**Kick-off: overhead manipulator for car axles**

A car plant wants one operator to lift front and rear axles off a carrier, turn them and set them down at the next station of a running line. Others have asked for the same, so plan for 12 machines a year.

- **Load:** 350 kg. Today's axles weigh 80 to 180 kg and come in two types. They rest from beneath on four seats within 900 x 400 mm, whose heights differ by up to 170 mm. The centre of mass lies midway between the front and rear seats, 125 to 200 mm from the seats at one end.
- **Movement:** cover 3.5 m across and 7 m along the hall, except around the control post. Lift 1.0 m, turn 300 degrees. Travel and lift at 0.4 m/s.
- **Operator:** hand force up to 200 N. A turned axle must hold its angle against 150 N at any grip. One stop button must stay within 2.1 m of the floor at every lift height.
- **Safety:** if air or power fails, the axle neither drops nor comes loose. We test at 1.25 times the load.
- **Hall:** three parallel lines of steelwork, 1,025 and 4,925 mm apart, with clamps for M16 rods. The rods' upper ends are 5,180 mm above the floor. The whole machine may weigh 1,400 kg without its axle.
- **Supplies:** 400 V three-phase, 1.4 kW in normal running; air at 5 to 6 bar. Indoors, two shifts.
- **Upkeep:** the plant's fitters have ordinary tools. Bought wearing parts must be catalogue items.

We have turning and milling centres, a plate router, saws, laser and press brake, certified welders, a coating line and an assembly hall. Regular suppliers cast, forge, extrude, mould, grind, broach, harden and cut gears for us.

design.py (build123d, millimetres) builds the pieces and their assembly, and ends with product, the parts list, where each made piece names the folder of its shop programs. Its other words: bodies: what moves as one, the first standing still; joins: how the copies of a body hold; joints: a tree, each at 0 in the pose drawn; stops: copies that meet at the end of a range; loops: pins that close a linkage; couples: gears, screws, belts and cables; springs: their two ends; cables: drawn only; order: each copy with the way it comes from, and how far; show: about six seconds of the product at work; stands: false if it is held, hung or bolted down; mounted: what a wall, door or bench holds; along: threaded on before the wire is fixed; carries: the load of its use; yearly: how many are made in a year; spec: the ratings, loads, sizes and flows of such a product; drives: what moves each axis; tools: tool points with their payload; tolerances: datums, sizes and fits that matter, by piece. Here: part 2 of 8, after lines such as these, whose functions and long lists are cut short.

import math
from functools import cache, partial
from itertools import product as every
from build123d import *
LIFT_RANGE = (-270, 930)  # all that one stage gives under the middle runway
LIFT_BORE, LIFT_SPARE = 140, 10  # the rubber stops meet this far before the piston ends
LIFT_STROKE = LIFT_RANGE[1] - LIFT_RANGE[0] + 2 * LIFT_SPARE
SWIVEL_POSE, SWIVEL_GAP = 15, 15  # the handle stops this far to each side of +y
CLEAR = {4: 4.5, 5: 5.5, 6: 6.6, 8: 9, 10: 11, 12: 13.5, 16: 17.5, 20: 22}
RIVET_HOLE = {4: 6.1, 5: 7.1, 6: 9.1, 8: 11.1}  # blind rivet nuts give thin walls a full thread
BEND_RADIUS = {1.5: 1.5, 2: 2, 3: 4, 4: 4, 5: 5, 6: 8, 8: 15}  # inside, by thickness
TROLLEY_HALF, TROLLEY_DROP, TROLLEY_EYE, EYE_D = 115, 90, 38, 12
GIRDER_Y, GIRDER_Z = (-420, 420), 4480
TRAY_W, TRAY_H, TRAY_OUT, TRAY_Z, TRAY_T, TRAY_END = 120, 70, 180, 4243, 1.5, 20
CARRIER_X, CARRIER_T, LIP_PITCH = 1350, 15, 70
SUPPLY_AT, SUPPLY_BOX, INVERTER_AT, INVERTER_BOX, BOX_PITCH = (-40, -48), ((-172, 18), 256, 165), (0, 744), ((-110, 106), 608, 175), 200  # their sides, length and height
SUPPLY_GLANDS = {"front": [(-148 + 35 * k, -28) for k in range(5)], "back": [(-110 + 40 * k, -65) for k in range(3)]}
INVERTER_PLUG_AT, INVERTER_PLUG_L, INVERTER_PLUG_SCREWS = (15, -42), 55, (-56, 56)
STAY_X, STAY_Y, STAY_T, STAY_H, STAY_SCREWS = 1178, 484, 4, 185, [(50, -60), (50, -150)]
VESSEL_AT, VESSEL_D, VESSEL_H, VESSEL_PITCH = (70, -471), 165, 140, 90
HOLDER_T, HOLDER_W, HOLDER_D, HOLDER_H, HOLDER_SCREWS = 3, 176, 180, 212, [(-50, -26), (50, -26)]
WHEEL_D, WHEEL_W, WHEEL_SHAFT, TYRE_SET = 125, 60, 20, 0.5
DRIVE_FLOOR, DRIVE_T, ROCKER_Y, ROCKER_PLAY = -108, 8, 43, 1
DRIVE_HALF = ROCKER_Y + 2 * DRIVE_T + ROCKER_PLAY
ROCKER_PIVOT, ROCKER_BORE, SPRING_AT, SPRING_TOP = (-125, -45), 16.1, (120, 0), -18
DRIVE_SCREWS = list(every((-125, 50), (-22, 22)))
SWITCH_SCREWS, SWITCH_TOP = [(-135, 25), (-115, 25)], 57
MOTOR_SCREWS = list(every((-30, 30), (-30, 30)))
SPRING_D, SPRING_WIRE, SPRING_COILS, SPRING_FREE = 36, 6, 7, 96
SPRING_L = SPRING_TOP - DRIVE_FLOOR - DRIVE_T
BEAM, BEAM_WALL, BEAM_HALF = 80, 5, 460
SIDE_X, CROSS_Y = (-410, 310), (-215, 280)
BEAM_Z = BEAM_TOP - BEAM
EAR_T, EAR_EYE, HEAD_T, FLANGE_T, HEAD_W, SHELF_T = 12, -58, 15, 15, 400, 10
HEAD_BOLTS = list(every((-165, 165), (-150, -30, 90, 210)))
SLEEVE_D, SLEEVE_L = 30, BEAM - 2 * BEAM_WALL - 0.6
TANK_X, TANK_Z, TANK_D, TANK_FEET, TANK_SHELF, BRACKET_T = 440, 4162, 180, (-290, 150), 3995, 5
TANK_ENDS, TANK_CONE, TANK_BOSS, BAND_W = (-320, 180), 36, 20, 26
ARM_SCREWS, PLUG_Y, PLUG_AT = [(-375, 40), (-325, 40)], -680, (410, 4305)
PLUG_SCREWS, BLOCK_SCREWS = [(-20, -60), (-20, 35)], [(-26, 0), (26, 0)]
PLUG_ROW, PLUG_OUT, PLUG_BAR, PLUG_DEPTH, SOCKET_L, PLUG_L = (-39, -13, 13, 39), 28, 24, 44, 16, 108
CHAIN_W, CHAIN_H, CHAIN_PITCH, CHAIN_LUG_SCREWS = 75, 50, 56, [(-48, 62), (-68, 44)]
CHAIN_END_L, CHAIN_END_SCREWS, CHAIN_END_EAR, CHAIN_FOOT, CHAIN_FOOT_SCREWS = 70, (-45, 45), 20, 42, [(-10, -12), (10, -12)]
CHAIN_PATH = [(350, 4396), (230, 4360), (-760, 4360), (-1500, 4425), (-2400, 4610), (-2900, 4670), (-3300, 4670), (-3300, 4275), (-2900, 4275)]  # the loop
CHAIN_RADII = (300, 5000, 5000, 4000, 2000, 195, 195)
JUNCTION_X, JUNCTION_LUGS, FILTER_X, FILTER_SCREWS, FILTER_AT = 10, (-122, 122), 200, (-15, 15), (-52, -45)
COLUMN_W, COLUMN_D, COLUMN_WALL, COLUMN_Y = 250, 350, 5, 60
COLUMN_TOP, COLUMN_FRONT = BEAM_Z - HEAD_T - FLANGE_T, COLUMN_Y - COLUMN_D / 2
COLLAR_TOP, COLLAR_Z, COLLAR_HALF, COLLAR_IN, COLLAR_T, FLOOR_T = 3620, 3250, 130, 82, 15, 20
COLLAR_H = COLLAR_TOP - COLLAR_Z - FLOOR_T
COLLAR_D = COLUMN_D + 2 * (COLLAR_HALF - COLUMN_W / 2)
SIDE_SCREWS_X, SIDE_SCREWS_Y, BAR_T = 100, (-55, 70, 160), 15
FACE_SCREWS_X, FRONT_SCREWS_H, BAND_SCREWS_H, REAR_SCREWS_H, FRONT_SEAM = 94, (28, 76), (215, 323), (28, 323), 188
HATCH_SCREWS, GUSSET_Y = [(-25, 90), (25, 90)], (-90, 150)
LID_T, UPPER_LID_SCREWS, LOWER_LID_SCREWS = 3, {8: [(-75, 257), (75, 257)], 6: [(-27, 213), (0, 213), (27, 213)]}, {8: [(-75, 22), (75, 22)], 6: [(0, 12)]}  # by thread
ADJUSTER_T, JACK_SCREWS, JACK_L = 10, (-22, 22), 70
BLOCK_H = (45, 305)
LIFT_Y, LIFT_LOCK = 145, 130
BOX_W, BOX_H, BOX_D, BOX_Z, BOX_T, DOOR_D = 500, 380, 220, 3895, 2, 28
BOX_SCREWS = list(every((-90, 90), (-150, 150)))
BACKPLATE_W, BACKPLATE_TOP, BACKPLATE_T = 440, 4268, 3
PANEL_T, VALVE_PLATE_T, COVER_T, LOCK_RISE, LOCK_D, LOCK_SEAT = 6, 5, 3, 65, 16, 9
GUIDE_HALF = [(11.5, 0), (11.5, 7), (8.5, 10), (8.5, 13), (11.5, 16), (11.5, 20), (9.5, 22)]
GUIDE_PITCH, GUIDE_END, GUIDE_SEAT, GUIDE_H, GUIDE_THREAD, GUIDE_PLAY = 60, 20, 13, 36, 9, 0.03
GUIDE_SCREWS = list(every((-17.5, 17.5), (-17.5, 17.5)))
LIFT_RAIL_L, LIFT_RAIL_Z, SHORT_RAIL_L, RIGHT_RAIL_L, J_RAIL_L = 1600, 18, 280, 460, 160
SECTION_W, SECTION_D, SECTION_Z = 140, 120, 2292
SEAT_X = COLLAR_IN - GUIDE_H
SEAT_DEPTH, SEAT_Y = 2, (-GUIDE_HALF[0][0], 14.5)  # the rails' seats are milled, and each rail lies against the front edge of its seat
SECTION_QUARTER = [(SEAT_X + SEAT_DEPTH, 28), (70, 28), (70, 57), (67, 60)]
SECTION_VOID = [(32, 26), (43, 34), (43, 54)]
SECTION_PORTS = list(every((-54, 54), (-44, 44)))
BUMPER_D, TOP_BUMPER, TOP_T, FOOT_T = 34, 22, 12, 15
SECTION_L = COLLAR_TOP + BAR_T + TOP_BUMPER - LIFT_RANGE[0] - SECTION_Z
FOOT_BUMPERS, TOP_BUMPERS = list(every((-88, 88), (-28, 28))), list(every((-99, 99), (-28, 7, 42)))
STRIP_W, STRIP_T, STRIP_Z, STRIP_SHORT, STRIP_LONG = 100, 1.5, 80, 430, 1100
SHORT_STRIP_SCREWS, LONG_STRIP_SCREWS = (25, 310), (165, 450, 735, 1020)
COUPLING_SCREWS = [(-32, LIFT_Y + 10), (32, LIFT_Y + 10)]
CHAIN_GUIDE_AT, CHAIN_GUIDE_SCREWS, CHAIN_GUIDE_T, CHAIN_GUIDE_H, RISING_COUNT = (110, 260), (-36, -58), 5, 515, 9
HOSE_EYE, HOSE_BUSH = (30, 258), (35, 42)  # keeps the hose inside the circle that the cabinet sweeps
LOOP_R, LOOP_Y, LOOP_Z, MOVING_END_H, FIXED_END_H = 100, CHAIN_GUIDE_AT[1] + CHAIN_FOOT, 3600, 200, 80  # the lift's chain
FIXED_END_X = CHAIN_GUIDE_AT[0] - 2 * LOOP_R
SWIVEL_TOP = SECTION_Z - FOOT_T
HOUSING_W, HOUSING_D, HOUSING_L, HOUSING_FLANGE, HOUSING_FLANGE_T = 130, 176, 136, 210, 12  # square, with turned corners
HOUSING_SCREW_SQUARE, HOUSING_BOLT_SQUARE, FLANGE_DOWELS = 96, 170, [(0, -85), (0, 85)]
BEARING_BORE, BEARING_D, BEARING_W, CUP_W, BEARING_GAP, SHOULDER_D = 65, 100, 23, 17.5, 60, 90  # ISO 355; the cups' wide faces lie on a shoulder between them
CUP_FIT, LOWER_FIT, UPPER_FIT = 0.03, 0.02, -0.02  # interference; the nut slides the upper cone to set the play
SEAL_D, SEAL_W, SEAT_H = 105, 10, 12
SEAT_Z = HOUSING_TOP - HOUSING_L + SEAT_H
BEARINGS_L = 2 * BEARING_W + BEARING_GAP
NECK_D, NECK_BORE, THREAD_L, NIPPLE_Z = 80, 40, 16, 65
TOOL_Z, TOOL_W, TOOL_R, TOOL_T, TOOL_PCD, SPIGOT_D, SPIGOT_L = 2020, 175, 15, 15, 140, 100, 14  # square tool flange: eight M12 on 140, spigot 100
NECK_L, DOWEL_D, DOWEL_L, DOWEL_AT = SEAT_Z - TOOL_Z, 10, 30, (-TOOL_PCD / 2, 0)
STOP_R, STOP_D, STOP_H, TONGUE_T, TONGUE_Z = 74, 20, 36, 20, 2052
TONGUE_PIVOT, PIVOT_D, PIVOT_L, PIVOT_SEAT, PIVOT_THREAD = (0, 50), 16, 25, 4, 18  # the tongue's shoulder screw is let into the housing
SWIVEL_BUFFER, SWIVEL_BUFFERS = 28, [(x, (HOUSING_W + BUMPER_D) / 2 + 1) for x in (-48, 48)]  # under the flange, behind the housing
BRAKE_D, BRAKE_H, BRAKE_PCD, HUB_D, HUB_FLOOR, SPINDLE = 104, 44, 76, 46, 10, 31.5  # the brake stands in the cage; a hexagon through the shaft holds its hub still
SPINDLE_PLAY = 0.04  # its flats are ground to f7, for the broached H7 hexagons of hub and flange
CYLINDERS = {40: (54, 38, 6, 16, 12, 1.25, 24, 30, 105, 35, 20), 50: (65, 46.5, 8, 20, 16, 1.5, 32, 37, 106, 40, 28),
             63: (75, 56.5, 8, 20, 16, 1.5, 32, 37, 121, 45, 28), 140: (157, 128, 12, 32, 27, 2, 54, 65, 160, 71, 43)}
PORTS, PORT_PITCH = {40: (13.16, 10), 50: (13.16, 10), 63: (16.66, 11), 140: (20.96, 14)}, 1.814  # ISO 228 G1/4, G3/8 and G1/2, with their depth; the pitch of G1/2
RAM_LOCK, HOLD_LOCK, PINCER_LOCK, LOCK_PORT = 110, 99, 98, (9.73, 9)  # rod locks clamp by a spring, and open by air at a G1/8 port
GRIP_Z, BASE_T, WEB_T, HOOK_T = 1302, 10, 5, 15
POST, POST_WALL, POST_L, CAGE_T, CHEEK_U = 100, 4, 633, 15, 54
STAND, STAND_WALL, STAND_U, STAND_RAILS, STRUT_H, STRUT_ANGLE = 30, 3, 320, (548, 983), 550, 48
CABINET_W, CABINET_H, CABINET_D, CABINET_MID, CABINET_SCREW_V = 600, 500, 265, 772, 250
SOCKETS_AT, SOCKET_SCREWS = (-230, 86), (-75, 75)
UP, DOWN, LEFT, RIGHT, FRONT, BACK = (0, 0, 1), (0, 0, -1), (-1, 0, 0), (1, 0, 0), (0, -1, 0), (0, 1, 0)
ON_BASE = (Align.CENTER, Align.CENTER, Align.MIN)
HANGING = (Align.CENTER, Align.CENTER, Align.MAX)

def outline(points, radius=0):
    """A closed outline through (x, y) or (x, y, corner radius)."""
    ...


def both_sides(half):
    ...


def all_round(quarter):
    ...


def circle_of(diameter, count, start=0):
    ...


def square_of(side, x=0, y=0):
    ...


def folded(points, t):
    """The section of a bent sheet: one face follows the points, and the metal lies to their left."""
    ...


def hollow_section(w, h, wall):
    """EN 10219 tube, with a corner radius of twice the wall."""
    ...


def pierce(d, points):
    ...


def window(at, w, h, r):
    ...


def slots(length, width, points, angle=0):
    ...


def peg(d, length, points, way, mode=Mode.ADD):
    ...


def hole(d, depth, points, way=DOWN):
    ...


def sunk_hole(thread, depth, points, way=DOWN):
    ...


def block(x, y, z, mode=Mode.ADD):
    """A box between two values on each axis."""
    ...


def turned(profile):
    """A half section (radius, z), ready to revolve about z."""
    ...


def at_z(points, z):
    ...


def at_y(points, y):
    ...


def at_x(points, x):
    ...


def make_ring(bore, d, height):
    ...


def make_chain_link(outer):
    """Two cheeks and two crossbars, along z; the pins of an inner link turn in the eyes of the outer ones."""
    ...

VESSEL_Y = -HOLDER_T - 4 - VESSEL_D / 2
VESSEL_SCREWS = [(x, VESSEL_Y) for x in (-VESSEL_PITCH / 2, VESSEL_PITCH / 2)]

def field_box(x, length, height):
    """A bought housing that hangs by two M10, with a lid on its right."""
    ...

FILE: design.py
@cache
def make_supply_box():
    with BuildPart() as box:
        add(field_box(*SUPPLY_BOX))
        peg(24, 20, at_y(SUPPLY_GLANDS["front"], -SUPPLY_BOX[1] / 2), FRONT)
        peg(24, 20, at_y(SUPPLY_GLANDS["back"], SUPPLY_BOX[1] / 2), BACK)
    return box.part


STAY_HOLES = [(INVERTER_BOX[0][0], STAY_Y + y - INVERTER_AT[1], z + CARRIER_T) for y, z in STAY_SCREWS]
INVERTER_PLUG_HOLES = [(INVERTER_PLUG_AT[0] + x, -INVERTER_BOX[1] / 2, INVERTER_PLUG_AT[1]) for x in INVERTER_PLUG_SCREWS]


@cache
def make_inverter_box():
    with BuildPart() as box:
        add(field_box(*INVERTER_BOX))
        hole(8, 16, STAY_HOLES, RIGHT)
        hole(5, 14, INVERTER_PLUG_HOLES, BACK)
    return box.part


@cache
def make_inverter_plug():
    """The hood of a keyed multi-pole plug; its leads leave along +z."""
    with BuildPart() as plug:
        with BuildSketch():
            RectangleRounded(92, 46, 6)
        extrude(amount=INVERTER_PLUG_L)
        chamfer(plug.faces().sort_by(Axis.Z)[-1].edges(), 3)
        with BuildSketch():
            SlotOverall(2 * INVERTER_PLUG_SCREWS[1] + 16, 16)
            pierce(CLEAR[5], [(x, 0) for x in INVERTER_PLUG_SCREWS])
        extrude(amount=6)
    return plug.part


@cache
def make_box_bracket():
    """Stays the inverter's left side against the rear girder; its origin lies in its front face, level with the girder's underside."""
    right, bend, girder = CARRIER_X + INVERTER_BOX[0][0] - STAY_X, STAY_T + BEND_RADIUS[STAY_T], GIRDER_Y[1] - STAY_Y
    with BuildPart() as bracket:
        with BuildSketch(Plane.XZ):
            add(outline([(-52, -bend), (-52, 50 - STAY_H, 15), (0, -STAY_H, 15), (right - bend, -STAY_H), (right - bend, -bend)]))
        extrude(amount=-STAY_T)
        extrude(Plane.YZ * folded([(STAY_T, -20), (STAY_T, 0), (girder - 30, 0)], STAY_T), amount=52, both=True)
        extrude(Plane.XY.offset(-STAY_H) * folded([(right - 20, 0), (right, 0), (right, 72)], STAY_T), amount=STAY_H - 30, dir=UP)
        hole(CLEAR[12], STAY_T, [(x, girder, 0) for x in (-LIP_PITCH / 2, LIP_PITCH / 2)])
        hole(CLEAR[8], STAY_T, at_x(STAY_SCREWS, right), LEFT)
    return bracket.part


@cache
def make_vessel_holder():
    """Back, floor and two walls; it hangs by its top flange, and its origin lies on its back's upper edge."""
    half, bend = HOLDER_W / 2, HOLDER_T + BEND_RADIUS[HOLDER_T]
    with BuildPart() as holder:
        extrude(Plane.YZ * folded([(-HOLDER_D, -HOLDER_H), (0, -HOLDER_H), (0, 0), (-44, 0)], HOLDER_T), amount=half - bend - 2, both=True)
        extrude(Plane.XY.offset(2 * bend - HOLDER_H) * folded([(half, -120), (half, 0), (-half, 0), (-half, -120)], HOLDER_T), amount=VESSEL_H - bend, dir=UP)
        hole(CLEAR[10], HOLDER_T, at_z(HOLDER_SCREWS, 0))
        hole(CLEAR[8], HOLDER_T, at_z(VESSEL_SCREWS, -HOLDER_H), UP)
        hole(44, HOLDER_T, [(0, VESSEL_Y, -HOLDER_H)], UP)
    return holder.part


@cache
def make_air_vessel():
    """Flat-ended, with a safety valve on top and a tee beneath."""
    r, h = VESSEL_D / 2, VESSEL_H
    with BuildPart() as vessel:
        revolve(turned([(0, -20), (18, -20), (18, 0), (r, 0, 6), (r, h, 6), (22, h), (22, h + 40), (35, h + 40), (35, h + 64, 6), (0, h + 64)]), Axis.Z)
        hole(8, 14, [(x, 0, 0) for x in (-VESSEL_PITCH / 2, VESSEL_PITCH / 2)], UP)
    return vessel.part


# Friction drive

@cache
def make_drive_base():
    with BuildPart() as base:
        extrude(Plane.YZ.offset(-160) * folded([(-DRIVE_HALF, -20), (-DRIVE_HALF, DRIVE_FLOOR), (DRIVE_HALF, DRIVE_FLOOR), (DRIVE_HALF, -20)], DRIVE_T), amount=70, dir=RIGHT)
        block((-100, 145), (-36, 36), (DRIVE_FLOOR, DRIVE_FLOOR + DRIVE_T))
        block((-147, -103), (-DRIVE_HALF, DRIVE_T - DRIVE_HALF), (-20, 38))  # for the travel switch
        hole(5, DRIVE_T, at_y(SWITCH_SCREWS, -DRIVE_HALF), BACK)
        hole(ROCKER_BORE, 2 * DRIVE_HALF, at_y([ROCKER_PIVOT], -DRIVE_HALF), BACK)
        hole(8, DRIVE_T, at_z(DRIVE_SCREWS, DRIVE_FLOOR), UP)
        hole(CLEAR[10], DRIVE_T, at_z([SPRING_AT], DRIVE_FLOOR), UP)
    return base.part


@cache
def make_drive_rocker():
    """Its tail is folded round to a second ear, and its nose over the spring, so that nothing cocks it."""
    with BuildPart() as rocker:
        with BuildSketch(Plane.XZ.offset(-ROCKER_Y)):
            add(outline([(-145, -70), (-100, -70), (-60, -80), (145, -80, 10), (145, -36), (95, -36), (95, -40), (78, -40, 7), (55, 50, 20), (-55, 50, 20), (-120, -20, 20), (-145, -20)]))
            pierce(CLEAR[8], MOTOR_SCREWS)
            pierce(40, [(0, 0)])
        extrude(amount=-DRIVE_T)
        extrude(Plane.XY.offset(-70) * folded([(-100, -ROCKER_Y), (-165, -ROCKER_Y), (-165, ROCKER_Y), (-140, ROCKER_Y)], DRIVE_T), amount=50, dir=UP)
        extrude(Plane.YZ.offset(95) * folded([(-22, SPRING_TOP), (ROCKER_Y, SPRING_TOP), (ROCKER_Y, -50)], DRIVE_T), amount=50, dir=RIGHT)
        hole(ROCKER_BORE, 2 * DRIVE_HALF, at_y([ROCKER_PIVOT], -DRIVE_HALF), BACK)
        hole(13, DRIVE_T, at_z([SPRING_AT], SPRING_TOP), UP)
    return rocker.part


@cache
def make_rocker_pin():
    return pin("rocker")


@cache
def make_gearmotor():
    face = ROCKER_Y + DRIVE_T
    with BuildPart() as motor:
        block((-50, 50), (80, 150), (-50, 72))
        fillet(motor.edges().filter_by(Axis.Y), 16)
        peg(104, 14, [(0, face, 0)], BACK)
        peg(64, 30, [(0, face, 0)], BACK)
        axis = [(-50, 115, 40)]
        peg(70, 20, axis, LEFT)
        peg(104, 150, [(-66, 115, 40)], LEFT)
        with Locations(*[Plane((-80, 115, 40), z_dir=LEFT) * Rot(0, 0, a) for a in range(0, 180, 20)]):
            Box(116, 3, 110, align=ON_BASE)
        peg(114, 70, [(-206, 115, 40)], LEFT)  # cowl over brake, fan and encoder
        block((-180, -100), (160, 200), (5, 75))
        hole(WHEEL_SHAFT + 0.06, 80, [(0, face, 0)], BACK)
        hole(40.06, 20.06, [(0, 104.97, 0)], BACK)
        hole(8, 14, at_y(MOTOR_SCREWS, face), BACK)
    return motor.part


@cache
def make_gearmotor_shaft():
    with BuildPart() as shaft:
        peg(WHEEL_SHAFT, 155, [(0, -WHEEL_W / 2 + 1, 0)], BACK)
        peg(28, 10, [(0, WHEEL_W / 2, 0)], BACK)
        peg(40, 20, [(0, 105, 0)], BACK)
        block((-3, 3), (-22, 22), (6, 12.5))  # key DIN 6885 6 x 6
        hole(8, 22, [(0, -WHEEL_W / 2 + 1, 0)], BACK)
    return shaft.part


@cache
def make_drive_wheel():
    with BuildPart() as wheel:
        peg(WHEEL_D, WHEEL_W, [(0, -WHEEL_W / 2, 0)], BACK)
        chamfer(wheel.edges().filter_by(GeomType.CIRCLE), 3)
        hole(WHEEL_SHAFT + 0.04, WHEEL_W, [(0, -WHEEL_W / 2, 0)], BACK)
        block((-3, 3), (-WHEEL_W, WHEEL_W), (0, 12.8), Mode.SUBTRACT)
    return wheel.part


@cache
def make_drive_spring():
    return make_ring(SPRING_D - 2 * SPRING_WIRE, SPRING_D, SPRING_L)


@cache
def make_travel_switch():
    """Looks up at the cams, which pass 5 above it."""
    (left, level), (right, _) = SWITCH_SCREWS
    with BuildPart() as switch:
        block((left - 10, right + 10), (-DRIVE_HALF - 26, -DRIVE_HALF), (0, SWITCH_TOP))
        fillet(switch.edges().filter_by(Axis.Z), 3)
        peg(12, 12, [((left + right) / 2, -DRIVE_HALF - 16, 0)], DOWN)
        hole(CLEAR[5], 26, at_y(SWITCH_SCREWS, -DRIVE_HALF), FRONT)
    return switch.part


# Carriage

BRACKET_SCREWS, TANK_SCREWS = (-16, 16), (-40, 40)


def side_beam(fittings):
    """Along z; x is the carriage's x, and y points down."""
    with BuildPart() as beam:
        extrude(hollow_section(BEAM, BEAM, BEAM_WALL), amount=BEAM_HALF, both=True)
        hole(CLEAR[20], BEAM, [(0, -BEAM / 2, y) for y in GIRDER_Y], BACK)
        if fittings:
            hole(RIVET_HOLE[8], BEAM_WALL, [(x, BEAM / 2, y) for x in BRACKET_SCREWS for y in TANK_FEET], FRONT)
            hole(RIVET_HOLE[8], BEAM_WALL, [(BEAM / 2, BEAM / 2 - h, y) for y, h in ARM_SCREWS], LEFT)
    return beam.part


@cache
def make_left_side_beam():
    return side_beam(False)


@cache
def make_right_side_beam():
    return side_beam(True)


CROSS_L = SIDE_X[1] - SIDE_X[0] - BEAM
JUNCTION_SCREWS = [JUNCTION_X + x for x in JUNCTION_LUGS]


@cache
def make_cross_beam():
    with BuildPart() as beam:
        extrude(hollow_section(BEAM, BEAM, BEAM_WALL), amount=CROSS_L)
        hole(RIVET_HOLE[6], BEAM_WALL, [(-BEAM / 2, 0, x - SIDE_X[0] - BEAM / 2) for x in JUNCTION_SCREWS], RIGHT)  # they vent the rear one
        hole(RIVET_HOLE[6], BEAM_WALL, [(-BEAM / 2, h, FILTER_X - SIDE_X[0] - BEAM / 2) for h in FILTER_SCREWS], RIGHT)
    return beam.part


@cache
def make_carriage_ear():
    with BuildPart() as ear:
        with BuildSketch():
            add(outline([(EAR_EYE - 18, -40, 25), (BEAM / 2, -40, 10), (BEAM / 2, 40, 10), (EAR_EYE - 18, 40, 25)]))
            pierce(CLEAR[20], [(0, 0)])
            pierce(EYE_D, [(EAR_EYE, 0)])
        extrude(amount=EAR_T)
    return ear.part


@cache
def make_beam_sleeve():
    return make_ring(CLEAR[20], SLEEVE_D, SLEEVE_L)


def column_opening():
    window((0, COLUMN_Y), COLUMN_W - 2 * COLUMN_WALL, COLUMN_D - 2 * COLUMN_WALL, COLUMN_WALL)


@cache
def make_head_plate():
    with BuildPart() as plate:
        with BuildSketch():
            with Locations((0, sum(CROSS_Y) / 2)):
                RectangleRounded(HEAD_W, CROSS_Y[1] - CROSS_Y[0] + BEAM, 10)
            column_opening()
            pierce(12, HEAD_BOLTS)
        extrude(amount=HEAD_T)
    return plate.part


@cache
def make_drive_shelf():
    start = CROSS_Y[1] + BEAM / 2 - GIRDER_Y[1]
    with BuildPart() as plate:
        with BuildSketch():
            add(outline([(-165, start), (150, start), (150, DRIVE_HALF, 10), (-165, DRIVE_HALF, 10)]))
            pierce(CLEAR[8], DRIVE_SCREWS)
            pierce(10, [SPRING_AT])
        extrude(amount=SHELF_T)
    return plate.part


@cache
def make_tank_bracket():
    """An L under the side beam, with a flange along its top and along its arm; the origin lies between its two screws."""
    drop, out, face = BEAM_Z - TANK_SHELF, TANK_X - SIDE_X[1], -35
    bend, shelf, tip = BRACKET_T + BEND_RADIUS[BRACKET_T], 40, out + 80
    with BuildPart() as bracket:
        with BuildSketch(Plane.XZ.offset(-face)):
            add(outline([(-30, -bend), (-30, -40, 20), (-38, -80, 20), (-38, -drop - 50, 20), (tip, -drop - 50, 6), (tip, -drop - bend), (shelf, -drop - bend), (shelf, -drop - 16, 2), (shelf - 8, -drop - 16, 2),
                         (16, -drop + 30, 20), (16, -80, 20), (30, -40, 20), (30, -bend)]))
        extrude(amount=-BRACKET_T)
        for start, end, top in ((-30, 30, 0), (shelf, tip, -drop)):
            extrude(Plane.YZ.offset(start) * folded([(face + BRACKET_T, top - 15), (face + BRACKET_T, top - BRACKET_T), (30, top - BRACKET_T)], BRACKET_T), amount=end - start, dir=RIGHT)
        hole(CLEAR[8], BRACKET_T, [(x, 0, 0) for x in BRACKET_SCREWS] + [(out + x, 0, -drop) for x in TANK_SCREWS])
    return bracket.part


@cache
def make_air_reservoir():
    """Along y, with conical heads and a port in each."""
    r, (front, rear) = TANK_D / 2, TANK_ENDS
    head = [(r, 0, 8), (26, TANK_CONE), (16, TANK_CONE), (16, TANK_CONE + TANK_BOSS), (0, TANK_CONE + TANK_BOSS)]
    with BuildPart() as tank:
        revolve(outline([*[(x, front - y, *more) for x, y, *more in head[::-1]], *[(x, rear + y, *more) for x, y, *more in head]]), Axis.Y)
        peg(20, 30, [(0, (front + rear) / 2, 5 - r)], DOWN)  # drain cock
    return tank.part


@cache
def make_tank_band():
    """A strap with its toggle, on a saddle; the reservoir's axis is y."""
    drop, r = TANK_Z - TANK_SHELF, TANK_D / 2
    with BuildPart() as band:
        with BuildSketch(Plane.XZ):
            Circle(r + 2)
            add(outline(both_sides([(64, -drop, 3), (64, 16 - drop, 3), (50, 22 - drop, 10), (50, -r - 14, 20), (74, -50)])))
            with Locations((0, r + 6)):
                RectangleRounded(40, 14, 3)
            pierce(TANK_D, [(0, 0)])
            window((0, 42 - drop), 56, 40, 10)
        extrude(amount=BAND_W / 2, both=True)
        hole(8, 14, [(x, 0, -drop) for x in TANK_SCREWS], UP)
    return band.part


@cache
def make_chain_arm():
    """From the side beam's outer face under the tray to the plug plate; z = 0 is the beam's underside."""
    t, low, high = 6, -140, 44
    front = PLUG_Y + t + BEND_RADIUS[t]
    with BuildPart() as arm:
        with BuildSketch(Plane.YZ):
            add(outline([(front, low), (-380, low, 30), (-305, -10, 20), (-305, 65, 8), (-400, 65, 8), (-430, -85, 15), (front, -85)]))
            pierce(CLEAR[8], ARM_SCREWS)
        extrude(amount=t)
        extrude(Plane.XY.offset(low) * folded([(0, front + 10), (0, PLUG_Y), (65, PLUG_Y)], t), amount=55, dir=UP)
        block((22, 65), (PLUG_Y, PLUG_Y + t), (-86, high))
        hole(6, t, [(PLUG_AT[0] + x - SIDE_X[1] - BEAM / 2, PLUG_Y, PLUG_AT[1] + z - BEAM_Z) for x, z in PLUG_SCREWS], BACK)
        hole(CLEAR[6], t, [(PLUG_AT[0] + BLOCK_SCREWS[0][0] - SIDE_X[1] - BEAM / 2, PLUG_Y, PLUG_AT[1] - BEAM_Z)], BACK)  # clears the tip of the plug block's screw
    return arm.part


@cache
def make_plug_plate():
    """The lines come from the chain through the notch in its top."""
    with BuildPart() as plate:
        with BuildSketch():
            add(outline([(-45, -87), (45, -87), (97, -30), (97, 30), (58, 73), (42, 73), (42, 50), (-32, 50), (-32, 87), (-45, 87), (-97, 30), (-97, -30)], 5))
            pierce(CLEAR[6], PLUG_SCREWS + CHAIN_LUG_SCREWS)
            pierce(4, BLOCK_SCREWS)
        extrude(amount=4)
    return plate.part


PLUG_SEATS = [(x, -PLUG_BAR / 2, PLUG_OUT) for x in PLUG_ROW]


@cache
def make_plug_block():
    """Lies on z = 0; the lines end in the sockets on its top, and their plugs screw in from beneath."""
    with BuildPart() as plugs:
        block((-55, 55), (-PLUG_BAR / 2, PLUG_BAR / 2), (0, PLUG_DEPTH))
        fillet(plugs.edges().filter_by(Axis.Y), 4)
        peg(22, SOCKET_L, [(x, PLUG_BAR / 2, PLUG_OUT) for x in PLUG_ROW], BACK)
        hole(16, 12, PLUG_SEATS, BACK)
        hole(CLEAR[4], PLUG_DEPTH, at_z(BLOCK_SCREWS, PLUG_DEPTH))
    return plugs.part


@cache
def make_line_plug():
    """Coupling nut, sleeve, gland nut and bend relief."""
    with BuildPart() as plug:
        revolve(turned([(0, -10), (8, -10), (8, 0), (9, 0), (9, 26), (10.5, 26), (10.5, 66), (9, 66), (9, 82), (10, 82), (8.5, PLUG_L), (0, PLUG_L)]), Axis.Z)
        for start, length, corners in ((0, 22, 12), (68, 12, 6)):
            with BuildSketch(Plane.XY.offset(start)):
                RegularPolygon(12, corners)
            extrude(amount=length)
    return plug.part


CHAIN_Y = GIRDER_Y[0] - TRAY_OUT
CHAIN_LUG_HOLES = [(PLUG_AT[0] + x, PLUG_Y - CHAIN_Y, PLUG_AT[1] + z) for x, z in CHAIN_LUG_SCREWS]
CHAIN_LINE = Wire(FilletPolyline(*at_y(CHAIN_PATH, 0), radius=CHAIN_RADII).edges())
CHAIN_PINS = [CHAIN_LINE @ (k * CHAIN_PITCH / CHAIN_LINE.length) + Vector(0, CHAIN_Y, 0) for k in range(int(CHAIN_LINE.length / CHAIN_PITCH) + 1)]
BRIDGE_LINKS = [Location(Plane((a + b) / 2, x_dir=BACK, z_dir=b - a)) for a, b in zip(CHAIN_PINS, CHAIN_PINS[1:])]


@cache
def make_chain_head():
    """The first link of the bridge's chain, with a lug for the plug plate."""
    with BuildPart() as head:
        with Locations(Pos(0, -CHAIN_Y, 0) * BRIDGE_LINKS[0]):
            add(make_chain_link(True))
        extrude(Plane.XZ.offset(CHAIN_W / 2) * outline([(328, 4337), (373, 4357), (373, 4412), (328, 4400)], 5), amount=CHAIN_Y - PLUG_Y - CHAIN_W / 2, dir=FRONT)
        hole(6, 14, CHAIN_LUG_HOLES, BACK)
    return head.part


@cache
def make_junction_box():
    with BuildPart() as box:
        block((-110, 110), (-135, 0), (-120, 60))
        fillet(box.edges().filter_by(Axis.Y), 5)
        block((-134, 134), (-4, 0), (-12, 12))
        block((-111, 111), (-117, -115), (-121, -118), Mode.SUBTRACT)
        peg(18, 12, [(x, -40, -120) for x in (-60, -20, 20, 60)], DOWN)
        peg(18, 12, [(-110, y, 30) for y in (-30, -60)], LEFT)
        hole(CLEAR[6], 4, [(x, 0, 0) for x in JUNCTION_LUGS], FRONT)
    return box.part


@cache
def make_line_filter():
    """Upright, on a lug; the air enters its head from the right and leaves beneath."""
    x, y = FILTER_AT
    with BuildPart() as body:
        block((x, 14), (-4, 0), (-28, 28))
        block((x, x + 20), (y, 0), (-30, 0))
        block((x - 20, x + 20), (y - 20, y + 20), (-34, 0))
        peg(38, 66, [(x, y, -34)], DOWN)
        peg(24, 115, [(x, y, 0)], DOWN)
        peg(24, 32, [(x, y, -17)], RIGHT)
        hole(CLEAR[6], 4, [(0, 0, z) for z in FILTER_SCREWS], FRONT)
    return body.part


# Column, collar and lift

@cache
def make_outer_column():
    with BuildPart() as column:
        extrude(hollow_section(COLUMN_W, COLUMN_D, COLUMN_WALL), amount=COLUMN_TOP - COLLAR_TOP)
        hole(RIVET_HOLE[8], COLUMN_WALL, [(x, -COLUMN_D / 2, BOX_Z - COLLAR_TOP + z) for x, z in BOX_SCREWS], BACK)
    return column.part


@cache
def make_column_flange():
    with BuildPart() as flange:
        with BuildSketch():
            with Locations((0, COLUMN_Y - 5)):
                RectangleRounded(HEAD_W, 460, 20)
            column_opening()
            pierce(CLEAR[12], HEAD_BOLTS)
        extrude(amount=FLANGE_T)
    return flange.part


@cache
def make_column_gusset():
    with BuildPart() as gusset:
        extrude(outline([(0, -12), (0, -140), (12, -140), (70, -12), (70, 0), (12, 0)]), amount=8)
    return gusset.part


@cache
def make_column_bar():
    with BuildPart() as bar:
        with BuildSketch():
            add(outline([(COLLAR_IN, -95), (COLUMN_W / 2 - COLUMN_WALL, -95), (COLUMN_W / 2 - COLUMN_WALL, 215), (COLLAR_IN, 215)]))
            pierce(CLEAR[12], [(SIDE_SCREWS_X, y) for y in SIDE_SCREWS_Y])
        extrude(amount=BAR_T)
    return bar.part


@cache
def make_box_backplate():
    """Between the column and its box; the lines are tied to the slots in its top. y = 0 is the middle of the box."""
    top = BACKPLATE_TOP - BOX_Z
    with BuildPart() as plate:
        with BuildSketch():
            add(outline(both_sides([(120, -175), (120, 110), (BACKPLATE_W / 2, 170), (BACKPLATE_W / 2, top)]), 10))
            window((0, 0), 140, 240, 20)
            pierce(CLEAR[8], BOX_SCREWS)
            slots(24, 6, [(x + k, top - 70) for x in (-170, -60, 60, 170) for k in (-12, 12)], 90)
        extrude(amount=BACKPLATE_T)
    return plate.part


SIDE_T = COLLAR_HALF - COLLAR_IN
SIDE_EDGES = (COLUMN_Y - COLLAR_D / 2 + COLLAR_T, COLUMN_Y + COLLAR_D / 2 - COLLAR_T)
BLOCK_HOLES = [(y, h + z) for h in BLOCK_H for y, z in GUIDE_SCREWS]


def collar_side(hand):
    """Lies flat: x is the column's y, y its height, and the pocketed inner face is z = 0 or z = SIDE_T.
    The sides are screwed to the blocks first, and the other plates take up their distance in clearance holes."""
    with BuildPart() as side:
        with BuildSketch():
            add(outline([(SIDE_EDGES[0], 0), (SIDE_EDGES[1], 0), (SIDE_EDGES[1], COLLAR_H), (SIDE_EDGES[0], COLLAR_H)]))
            pierce(CLEAR[6], BLOCK_HOLES)
            pierce(CLEAR[8], [(0, h + z) for h in BLOCK_H for z in JACK_SCREWS])
        extrude(amount=SIDE_T)
        level = lambda x: x - COLLAR_IN if hand > 0 else COLLAR_HALF - x
        with BuildSketch(Plane.XY.offset(level(COLLAR_IN))):
            with Locations((108, COLLAR_H / 2)):
                RectangleRounded(130, COLLAR_H - 90, 16)
        extrude(amount=(SIDE_T - 10) * hand, mode=Mode.SUBTRACT)
        hole(12, 36, [(y, 0, level(SIDE_SCREWS_X)) for y in SIDE_SCREWS_Y], BACK)
        hole(12, 36, [(y, COLLAR_H, level(SIDE_SCREWS_X)) for y in SIDE_SCREWS_Y], FRONT)
        hole(5, SIDE_T, [(0, h, 0) for h in BLOCK_H], UP)  # grease, from a nipple to the port in the top of each block
        hole(10, 27, [(SIDE_EDGES[0], h, level(FACE_SCREWS_X)) for h in FRONT_SCREWS_H + BAND_SCREWS_H], RIGHT)
        hole(10, 27, [(SIDE_EDGES[1], h, level(FACE_SCREWS_X)) for h in REAR_SCREWS_H], LEFT)
    return side.part


@cache
def make_right_collar_side():
    return collar_side(1)


@cache
def make_left_collar_side():
    return collar_side(-1)


@cache
def make_adjuster_plate():
    """Lies on a collar side, over a ball block: two jack screws push against the block's four screws, and so tilt it into line with its rail."""
    with BuildPart() as plate:
        with BuildSketch():
            RectangleRounded(76, 58, 6)
            pierce(CLEAR[6], GUIDE_SCREWS)
            pierce(8, [(x, 0) for x in JACK_SCREWS])
            pierce(6, [(0, 0)])
        extrude(amount=ADJUSTER_T)
    return plate.part


def collar_face(low, high, screws):
    add(outline(both_sides([(COLLAR_HALF, low), (COLLAR_HALF, high)])))
    pierce(CLEAR[10], list(every((-FACE_SCREWS_X, FACE_SCREWS_X), screws)))


@cache
def make_collar_front():
    with BuildPart() as plate:
        with BuildSketch():
            collar_face(0, FRONT_SEAM - 1, FRONT_SCREWS_H)
            window((0, 130), 50, 50, 10)
            pierce(6, HATCH_SCREWS)
            window((0, 38), 110, 26, 10)
            for d, screws in LOWER_LID_SCREWS.items():
                pierce(d, screws)
        extrude(amount=COLLAR_T)
    return plate.part


@cache
def make_collar_band():
    with BuildPart() as plate:
        with BuildSketch():
            collar_face(FRONT_SEAM + 1, COLLAR_H, BAND_SCREWS_H)
            window((0, 258), 110, 32, 10)
            for d, screws in UPPER_LID_SCREWS.items():
                pierce(d, screws)
        extrude(amount=COLLAR_T)
    return plate.part


@cache
def make_collar_back():
    with BuildPart() as plate:
        with BuildSketch():
            collar_face(0, COLLAR_H, REAR_SCREWS_H)
            pierce(32, [(0, LIFT_LOCK / 2), (0, port_levels(LIFT_BORE, LIFT_STROKE, LIFT_LOCK)[0])])
            pierce(6, [(x - FIXED_END_X, FIXED_END_H + h) for x, h in CHAIN_FOOT_SCREWS])
        extrude(amount=COLLAR_T)
    return plate.part


@cache
def make_chain_spacer():
    with BuildPart() as spacer:
        with BuildSketch():
            add(outline(both_sides([(22, -26), (22, CHAIN_END_L)]), 4))
            pierce(CLEAR[6], CHAIN_FOOT_SCREWS)
        extrude(amount=CHAIN_GUIDE_AT[1] - COLUMN_Y - COLLAR_D / 2)
    return spacer.part


@cache
def make_grease_hatch():
    with BuildPart() as hatch:
        with BuildSketch():
            with Locations((0, 122)):
                RectangleRounded(72, 88, 5)
            pierce(CLEAR[6], HATCH_SCREWS)
        extrude(amount=LID_T)
    return hatch.part


def collar_lid(half, screws):
    with BuildPart() as lid:
        with BuildSketch():
            add(outline(both_sides(half)))
            for d, places in screws.items():
                pierce(CLEAR[d], places)
        extrude(amount=LID_T)
    return lid.part


@cache
def make_upper_lid():
    return collar_lid([(42, 201, 5), (42, 232, 5), (88, 232, 5), (88, 272, 8), (30, 292, 60)], UPPER_LID_SCREWS)


@cache
def make_lower_lid():
    return collar_lid([(85, 3, 5), (85, 46, 8), (30, 64, 60)], LOWER_LID_SCREWS)


FLOOR_SCREWS = list(every((-SIDE_SCREWS_X, SIDE_SCREWS_X), SIDE_SCREWS_Y))
LIFT_SCREWS = square_of(CYLINDERS[LIFT_BORE][1], 0, LIFT_Y)


@cache
def make_collar_floor():
    with BuildPart() as floor:
        with BuildSketch():
            with Locations((0, COLUMN_Y)):
                Rectangle(2 * COLLAR_HALF, COLLAR_D)
            window((0, -3), SECTION_W + 8, SECTION_D + 14, 7)
            pierce(CYLINDERS[LIFT_BORE][9] + 0.4, [(0, LIFT_Y)])
            pierce(CLEAR[12], FLOOR_SCREWS + LIFT_SCREWS)
        extrude(amount=FLOOR_T)
    return floor.part


def guide_holes(length):
    return [GUIDE_END + GUIDE_PITCH * k for k in range((length - 2 * GUIDE_END) // GUIDE_PITCH + 1)]


@cache
def make_guide_rail(length):
    with BuildPart() as rail:
        extrude(Plane.YZ * outline(both_sides(GUIDE_HALF)), amount=length, dir=RIGHT)
        places = [(x, 0, GUIDE_SEAT) for x in guide_holes(length)]
        hole(7, GUIDE_SEAT, places)
        hole(11, 10, places, UP)
    return rail.part


@cache
def make_guide_block():
    with BuildPart() as slide:
        block((-29, 29), (-24, 24), (5.5, GUIDE_H))
        block((-42, 42), (-23, 23), (5.5, GUIDE_H - 1))  # return caps and end seals
        extrude(Plane.YZ * outline(both_sides([(y + GUIDE_PLAY, z + GUIDE_PLAY * (z > 18)) for y, z in GUIDE_HALF])), amount=50, both=True, mode=Mode.SUBTRACT)
        hole(6, GUIDE_THREAD, at_z(GUIDE_SCREWS, GUIDE_H))
        hole(4, 3, [(0, 0, GUIDE_H)])  # grease port
    return slide.part


STRIP_SCREWS = [STRIP_Z + h for h in SHORT_STRIP_SCREWS] + [STRIP_Z + STRIP_SHORT + 1 + h for h in LONG_STRIP_SCREWS]

@cache
def make_sliding_section():
    with BuildPart() as section:
        with BuildSketch():
            add(outline(all_round(SECTION_QUARTER)))
            add(outline(all_round(SECTION_VOID)), mode=Mode.SUBTRACT)
        extrude(amount=SECTION_L)
        for side in (-1, 1):
            block((side * SEAT_X, side * (SEAT_X + SEAT_DEPTH)), SEAT_Y, (0, SECTION_L), Mode.SUBTRACT)
            hole(6, SEAT_X - SECTION_VOID[0][0], [(side * SEAT_X, 0, LIFT_RAIL_Z + h) for h in guide_holes(LIFT_RAIL_L)], (-side, 0, 0))
        hole(5, 6, [(0, -SECTION_D / 2, h) for h in STRIP_SCREWS], BACK)
        hole(12, 48, at_z(SECTION_PORTS, 0), UP)
        hole(12, 48, at_z(SECTION_PORTS, SECTION_L))
    return section.part


def wear_strip(length, screws):
    with BuildPart() as strip:
        with BuildSketch():
            Rectangle(STRIP_W, length, align=(Align.CENTER, Align.MIN))
            pierce(CLEAR[5], [(0, h) for h in screws])
        extrude(amount=STRIP_T)
    return strip.part


@cache
def make_short_strip():
    return wear_strip(STRIP_SHORT, SHORT_STRIP_SCREWS)


@cache
def make_long_strip():
    return wear_strip(STRIP_LONG, LONG_STRIP_SCREWS)


@cache
def make_stop_plate():
    with BuildPart() as plate:
        with BuildSketch():
            RectangleRounded(232, 122, 16)
            window((0, 0), 56, 70, 12)
            pierce(8, TOP_BUMPERS)
        extrude(amount=TOP_T)
        sunk_hole(12, TOP_T, at_z(SECTION_PORTS, TOP_T))
    return plate.part


HOUSING_BOLTS, HOUSING_SCREWS = square_of(HOUSING_BOLT_SQUARE), square_of(HOUSING_SCREW_SQUARE)
CHAIN_SCREWS = [(CHAIN_GUIDE_AT[0], CHAIN_GUIDE_AT[1] + y) for y in CHAIN_GUIDE_SCREWS]


@cache
def make_foot_plate():
    x, y = HOSE_EYE
    with BuildPart() as plate:
        with BuildSketch():
            add(outline([(-105, -105), (105, -105), (105, 150), (132, 172), (132, 244), (x + 48, 244), (x + 34, y + 37, 30), (x - 37, y + 37, 30), (x - 40, 200), (-50, 185), (-105, 130)], 10))
            pierce(35, [(0, LIFT_Y)])
            pierce(HOSE_BUSH[1], [HOSE_EYE])
            pierce(CLEAR[12], HOUSING_BOLTS)
            pierce(DOWEL_D + 0.2, FLANGE_DOWELS)
            pierce(10, COUPLING_SCREWS)
            pierce(8, FOOT_BUMPERS + CHAIN_SCREWS)
        extrude(amount=FOOT_T)
        sunk_hole(12, FOOT_T, at_z(SECTION_PORTS, 0), UP)
    return plate.part


@cache
def make_chain_guide():
    """An angle that stands on the foot plate, before and beside the chain."""
    side = CHAIN_H / 2 + 3 + CHAIN_GUIDE_T
    with BuildPart() as guide:
        extrude(Plane.YZ * folded([(-72, 0), (0, 0), (0, 60)], CHAIN_GUIDE_T), amount=20, both=True)
        extrude(Plane.XY.offset(40) * folded([(-22, -CHAIN_GUIDE_T), (side, -CHAIN_GUIDE_T), (side, 50)], CHAIN_GUIDE_T), amount=CHAIN_GUIDE_H - 40, dir=UP)
        hole(6, CHAIN_GUIDE_T, [(x, 0, MOVING_END_H + h) for x, h in CHAIN_FOOT_SCREWS], FRONT)
        hole(CLEAR[8], CHAIN_GUIDE_T, [(0, y, 0) for y in CHAIN_GUIDE_SCREWS], UP)
    return guide.part


LIFT_SHOULDER = COLLAR_Z + FLOOR_T - CYLINDERS[LIFT_BORE][7] - LIFT_RANGE[1] - LIFT_SPARE
COUPLING_SEAT, COUPLING_THREAD = SWIVEL_TOP - LIFT_SHOULDER, 36  # the rod's thread stands out below, for its lock nut


@cache
def make_rod_coupling():
    """Floating coupling for an M27 x 2 rod; it hangs under the foot plate."""
    with BuildPart() as coupling:
        with BuildSketch():
            add(outline(both_sides([(20, -24, 8), (45, -2, 8), (45, 22, 8), (20, 26, 8)])))
            pierce(CLEAR[10], [(x, y - LIFT_Y) for x, y in COUPLING_SCREWS])
        extrude(amount=-15)
        Cylinder(22, COUPLING_SEAT + COUPLING_THREAD, align=HANGING)
        hole(33, COUPLING_SEAT, [(0, 0, 0)])
        hole(27, COUPLING_THREAD, [(0, 0, -COUPLING_SEAT)])
    return coupling.part


def cylinder_length(bore, stroke, lock=0):
    return CYLINDERS[bore][8] + stroke + lock


def port_levels(bore, stroke, lock=0):
    cap = round(CYLINDERS[bore][8] / 3)
    return lock + cap / 2, cylinder_length(bore, stroke, lock) - cap / 2


@cache
def make_port_fitting(d, length):
    """Screws into a G1/2 port."""
    with BuildPart() as fitting:
        Cylinder(d / 2, length, align=ON_BASE)
        chamfer(fitting.edges().sort_by(Axis.Z)[-1], 2)
        Cylinder(PORTS[LIFT_BORE][0] / 2, 11, align=HANGING)
    return fitting.part


@cache
def make_cylinder(bore, stroke, lock=0, latch=None):
    """Profile cylinder; z = 0 is its front face, and a rod lock lies ahead of the front cap. An end-position lock stands on the "front" or "rear" cap."""
    size, square, screw, rod, _, _, _, _, body, boss, boss_length = CYLINDERS[bore]
    cap, length = round(body / 3), cylinder_length(bore, stroke, lock)
    with BuildPart() as cylinder:
        with BuildSketch():
            RectangleRounded(size - 2, size - 2, size / 7)
            with PolarLocations(size / 2, 4):
                with Locations((0, -size / 8), (0, size / 8)):
                    Rectangle(9, 5, mode=Mode.SUBTRACT)  # slots for the magnetic switches
        extrude(amount=length)
        for start, depth in [(0, cap / 2), (lock, cap), (length - cap, cap)][not lock:]:
            with BuildSketch(Plane.XY.offset(start)):
                RectangleRounded(size, size, size / 9)
            extrude(amount=depth)
        Cylinder(boss / 2, boss_length, align=HANGING)
        if latch:
            peg(24, 14, [(-size / 2, 0, port_levels(bore, stroke)[latch == "rear"])], LEFT)
        if lock:
            hole(*LOCK_PORT, [(0, size / 2, lock / 2)], FRONT)
        hole(bore, length - lock - 2 * cap, [(0, 0, lock + cap)], UP)
        hole(rod + 0.06, boss_length + lock + cap, [(0, 0, -boss_length)], UP)
        hole(screw, 2.2 * screw, at_z(square_of(square), 0), UP)
        hole(screw, 2.2 * screw, at_z(square_of(square), length))
        hole(*PORTS[bore], [(0, size / 2, z) for z in port_levels(bore, stroke, lock)], FRONT)
    return cylinder.part


@cache
def make_piston_rod(bore, stroke, lock=0):
    """z = 0 is the shoulder behind its thread."""
    _, _, _, rod, thread, _, thread_length, out, body, _, _ = CYLINDERS[bore]
    cap = round(body / 3)
    near = out + lock + cap + stroke
    far, r = near + body - 2 * cap, bore / 2 - 0.03
    with BuildPart() as piston:
        revolve(turned([(0, -thread_length), (thread / 2, -thread_length), (thread / 2, 0), (rod / 2, 0), (rod / 2, near), (r, near), (r, near + 6), (r - 3, near + 6), (r - 3, near + 11), (r, near + 11),
                        (r, far - 11), (r - 3, far - 11), (r - 3, far - 6), (r, far - 6), (r, far), (0, far)]), Axis.Z)
        for side in (-1, 1):  # spanner flats
            block((side * (rod / 2 - 1.5), side * rod), (-rod, rod), (0, 8), Mode.SUBTRACT)
    return piston.part


# Swivel

CUP_SEAT, LOWER_SEAT, UPPER_SEAT = (BEARING_D - CUP_FIT) / 2, (BEARING_BORE + LOWER_FIT) / 2, (BEARING_BORE + UPPER_FIT) / 2
LOWER_CUP, UPPER_CUP = SEAT_H + BEARING_W, SEAT_H + BEARING_W + BEARING_GAP
HOUSING_FOOT = [(SEAL_D / 2 + 0.5, 0), (SEAL_D / 2, 0.5), (SEAL_D / 2, SEAL_W), (CUP_SEAT + 1, SEAL_W), (CUP_SEAT, SEAL_W + 2), (CUP_SEAT, LOWER_CUP), (SHOULDER_D / 2, LOWER_CUP)]  # each from its end inward
HOUSING_HEAD = [(CUP_SEAT + 1, HOUSING_L), (CUP_SEAT + 0.5, HOUSING_L - 0.5), (CUP_SEAT + 0.5, UPPER_CUP + BEARING_W), (CUP_SEAT, UPPER_CUP + BEARING_W - 2), (CUP_SEAT, UPPER_CUP), (SHOULDER_D / 2, UPPER_CUP)]
HOUSING_SKIN = [(HOUSING_D / 2, 0), (HOUSING_D / 2, HOUSING_L)]
# The shaft's z = 0 is the shoulder under the lower cone. The tool flange lies on its head, which is the gripper's spigot too
SHAFT_TOP, SHAFT_END = BEARINGS_L + THREAD_L, -NECK_L - SPIGOT_L
RELIEF_R, RELIEFS = 31, [(BEARING_W + 1, BEARING_W + 5), (BEARINGS_L - 5, BEARINGS_L - 1)]
SHAFT_HEAD = [(SPIGOT_D / 2 - 1.1, SHAFT_END), (SPIGOT_D / 2 - 0.1, SHAFT_END + 1), (SPIGOT_D / 2 - 0.1, -NECK_L)]
SHAFT_NECK = [(NECK_D / 2, -NECK_L), (NECK_D / 2, -3), (NECK_D / 2 - 1, 0)]
SHAFT_TIP = [(BEARING_BORE / 2, SHAFT_TOP - 1.5), (RELIEF_R, SHAFT_TOP)]
SHAFT = [(NECK_BORE / 2, SHAFT_END), *SHAFT_HEAD, *SHAFT_NECK, (LOWER_SEAT, 0),
         *[corner for (low, high), below, above in zip(RELIEFS, (LOWER_SEAT, UPPER_SEAT), (UPPER_SEAT, BEARING_BORE / 2)) for corner in ((below, low), (RELIEF_R, low), (RELIEF_R, high), (above, high))],
         *SHAFT_TIP, (NECK_BORE / 2, SHAFT_TOP)]
TOOL_BOLTS = circle_of(TOOL_PCD, 8, 22.5)
BRAKE_SCREWS, BRAKE_Z = circle_of(BRAKE_PCD, 6), GRIP_Z + POST_L + CAGE_T
SPINDLE_L = SWIVEL_TOP - 0.5 - BRAKE_Z - HUB_FLOOR


@cache
def make_swivel_housing():
    half = HOUSING_W / 2
    with BuildPart() as housing:
        revolve(turned([*HOUSING_SKIN, *HOUSING_HEAD, *HOUSING_FOOT[::-1]]), Axis.Z)
        Box(HOUSING_W, HOUSING_W, HOUSING_L, align=ON_BASE, mode=Mode.INTERSECT)
        hole(12, 34, at_z(HOUSING_SCREWS, HOUSING_L))
        hole(PIVOT_D, PIVOT_SEAT, at_y([TONGUE_PIVOT], half), FRONT)
        hole(12, half - SHOULDER_D / 2 + 1, at_y([TONGUE_PIVOT], half), FRONT)
        hole(6, half - SHOULDER_D / 2 + 1, [(-half, 0, NIPPLE_Z)], RIGHT)
    return housing.part


@cache
def make_housing_flange():
    """Closes the housing, and holds the brake's spindle."""
    with BuildPart() as flange:
        with BuildSketch():
            RectangleRounded(HOUSING_FLANGE, HOUSING_FLANGE, 10)
            RegularPolygon(SPINDLE / 2, 6, major_radius=False, mode=Mode.SUBTRACT)
            pierce(12, HOUSING_BOLTS)
            pierce(DOWEL_D, FLANGE_DOWELS)
            pierce(8, SWIVEL_BUFFERS)
        extrude(amount=HOUSING_FLANGE_T)
        sunk_hole(12, HOUSING_FLANGE_T, at_z(HOUSING_SCREWS, HOUSING_FLANGE_T))
    return flange.part


@cache
def make_swivel_shaft():
    with BuildPart() as shaft:
        revolve(turned(SHAFT), Axis.Z)
    return shaft.part


@cache
def make_tool_flange():
    with BuildPart() as flange:
        with BuildSketch():
            RectangleRounded(TOOL_W, TOOL_W, TOOL_R)
            pierce(NECK_D + 0.4, [(0, 0)])
            pierce(CLEAR[12], TOOL_BOLTS)
            pierce(12, [(STOP_R, 0)])
            pierce(DOWEL_D, [DOWEL_AT])
        extrude(amount=TOOL_T)
    return flange.part


@cache
def make_tool_dowel():
    with BuildPart() as dowel:
        Cylinder(DOWEL_D / 2, DOWEL_L, align=ON_BASE)
        chamfer(dowel.edges().filter_by(GeomType.CIRCLE), 0.6)
    return dowel.part


@cache
def make_bearing_cup():
    """Its wide face is z = 0; cone and cage stand out 5.5 beyond the other."""
    with BuildPart() as cup:
        revolve(turned([(42.5, 0), (BEARING_D / 2, 0), (BEARING_D / 2, CUP_W), (47.75, CUP_W)]), Axis.Z)
    return cup.part


@cache
def make_bearing_cone():
    """With its rollers and cage."""
    with BuildPart() as cone:
        revolve(turned([(BEARING_BORE / 2, 0), (38, 0), (38, 2), (43.08, 2), (48.18, 19), (48.18, 20), (41, 20), (41, BEARING_W), (BEARING_BORE / 2, BEARING_W)]), Axis.Z)
    return cone.part


@cache
def make_locknut():
    with BuildPart() as nut:
        with BuildSketch():
            Circle(42.5)
            pierce(BEARING_BORE, [(0, 0)])
            with PolarLocations(42.5, 4):
                Rectangle(6, 7, mode=Mode.SUBTRACT)
        extrude(amount=12)
    return nut.part


@cache
def make_grease_nipple():
    with BuildPart() as nipple:
        revolve(turned([(0, -6), (3, -6), (3, 0), (4, 0), (4, 4), (2, 6), (3.2, 10), (2, 13), (0, 13)]), Axis.Z)
    return nipple.part


@cache
def make_stop_tongue():
    """Hangs on one pivot behind the housing, whose lower edge is y = 0. The stop pin meets it from either side, and it rocks a shoulder into one of two buffers, which hold it upright."""
    tongue, tip = STOP_R * math.sin(math.radians(SWIVEL_GAP)) - STOP_D / 2, TONGUE_Z - SEAT_Z + SEAT_H
    half, top = HOUSING_W / 2, HOUSING_L - SWIVEL_BUFFER
    with BuildPart() as plate:
        with BuildSketch():
            add(outline(both_sides([(tongue, tip, 2), (tongue, tip + 30, 20), (26, 0, 40), (26, 50, 40), (half, top - 18, 10), (half, top, 2)])))
            pierce(PIVOT_D + 0.5, [TONGUE_PIVOT])
        extrude(amount=TONGUE_T)
    return plate.part


@cache
def make_tongue_screw():
    """ISO 7379, 16 x 25 with M12."""
    r, end = PIVOT_D / 2, -PIVOT_L - PIVOT_THREAD
    with BuildPart() as screw:
        revolve(turned([(0, 11), (12, 11), (12, 0), (r, 0), (r, -PIVOT_L), (6, -PIVOT_L), (6, end), (0, end)]), Axis.Z)
        with BuildSketch(Plane.XY.offset(11)):
            RegularPolygon(4, 6, major_radius=False)
        extrude(amount=-6, mode=Mode.SUBTRACT)
    return screw.part


@cache
def make_swivel_brake():
    r = HUB_D / 2 + 0.05
    with BuildPart() as brake:
        revolve(turned([(r, 0), (BRAKE_D / 2, 0), (BRAKE_D / 2, BRAKE_H, 2), (r, BRAKE_H), (r, 28.05), (r + 7, 28.05), (r + 7, 15.95), (r, 15.95)]), Axis.Z)
        peg(12, 14, [(0, BRAKE_D / 2 - 2, BRAKE_H / 2)], BACK)  # air port
        hole(CLEAR[6], BRAKE_H, at_z(BRAKE_SCREWS, BRAKE_H))
    return brake.part


@cache
def make_brake_hub():
    r = HUB_D / 2
    with BuildPart() as hub:
        revolve(turned([(0, 2), (r, 2), (r, 16), (r + 7, 16), (r + 7, 28), (r, 28), (r, BRAKE_H + 2), (0, BRAKE_H + 2)]), Axis.Z)
        with BuildSketch(Plane.XY.offset(HUB_FLOOR)):
            RegularPolygon(SPINDLE / 2, 6, major_radius=False)
        extrude(amount=BRAKE_H, mode=Mode.SUBTRACT)
    return hub.part


@cache
def make_brake_spindle():
    with BuildPart() as spindle:
        with BuildSketch():
            RegularPolygon((SPINDLE - SPINDLE_PLAY) / 2, 6, major_radius=False)
        extrude(amount=SPINDLE_L)
    return spindle.part


# Boxes: each lies on its back, with x across and y up, and opens toward +z

def pan(w, h, depth):
    with BuildPart() as part:
        Box(w, h, depth, align=ON_BASE)
        fillet(part.edges().filter_by(Axis.Z), 3)
        block((BOX_T - w / 2, w / 2 - BOX_T), (BOX_T - h / 2, h / 2 - BOX_T), (BOX_T, depth), Mode.SUBTRACT)
    return part.part


def case(w, h, depth, screws, d):
    """A sealed enclosure, depth deep with its door; the door's lock draws on a tab that stands on the floor."""
    rim, seat = depth - DOOR_D, depth - LOCK_SEAT
    with BuildPart() as box:
        add(pan(w, h, rim))
        block((-20, 20), (-h / 2, LOCK_RISE + 15 - h / 2), (rim - 6, rim))
        peg(20, seat - rim, [(0, LOCK_RISE - h / 2, rim)], UP)
        hole(6, 16, [(0, LOCK_RISE - h / 2, seat)])
        hole(CLEAR[d], BOX_T, at_z(screws, 0), UP)
    return box.part


def door(w, h):
    """Hinged at the top; z = 0 is its outer face, and its gasket lies on the rim of the case."""
    with BuildPart() as part:
        add(pan(w, h, DOOR_D - 2))
        with BuildSketch(Plane.XY.offset(DOOR_D - 4)):
            Rectangle(w - 2, h - 2)
            Rectangle(w - 20, h - 20, mode=Mode.SUBTRACT)
        extrude(amount=4)
        peg(10, 50, [(x - 25, h / 2 + 3, DOOR_D - 6) for x in (-w / 3, w / 3)], RIGHT)  # hinges
        hole(LOCK_D + 1, BOX_T, [(0, LOCK_RISE - h / 2, 0)], UP)
    return part.part


BOX_GLANDS, ROOF_GLANDS, AIR_IN, AIR_OUT, EXHAUST = [(-195, 110)], [(0, 110), (60, 110)], (120, 110), (-222, 45), (90, 40)
CABINET_SCREWS = list(every((-CABINET_SCREW_V, CABINET_SCREW_V), [h - CABINET_MID for h in STAND_RAILS]))
BOX_RAIL, CABINET_RAILS, DIN_L, SHORT_DIN_L = (0, 105), [(0, 100), (0, -100)], 400, 310
COLUMN_IO_X = -135  # on the column box's rail
SOCKET_HOLES = [(SOCKETS_AT[0], SOCKETS_AT[1] + y) for y in SOCKET_SCREWS]
AIR_UNITS, AIR_SCREWS, AIR_PORT, FITTING_L = {"regulator": (90, -55), "check valve": (-100, -55)}, (-42, 42), (48, 25, 32), 28  # the ports lie in one line


def din_screws(length):
    return (15 - length / 2, length / 2 - 15)
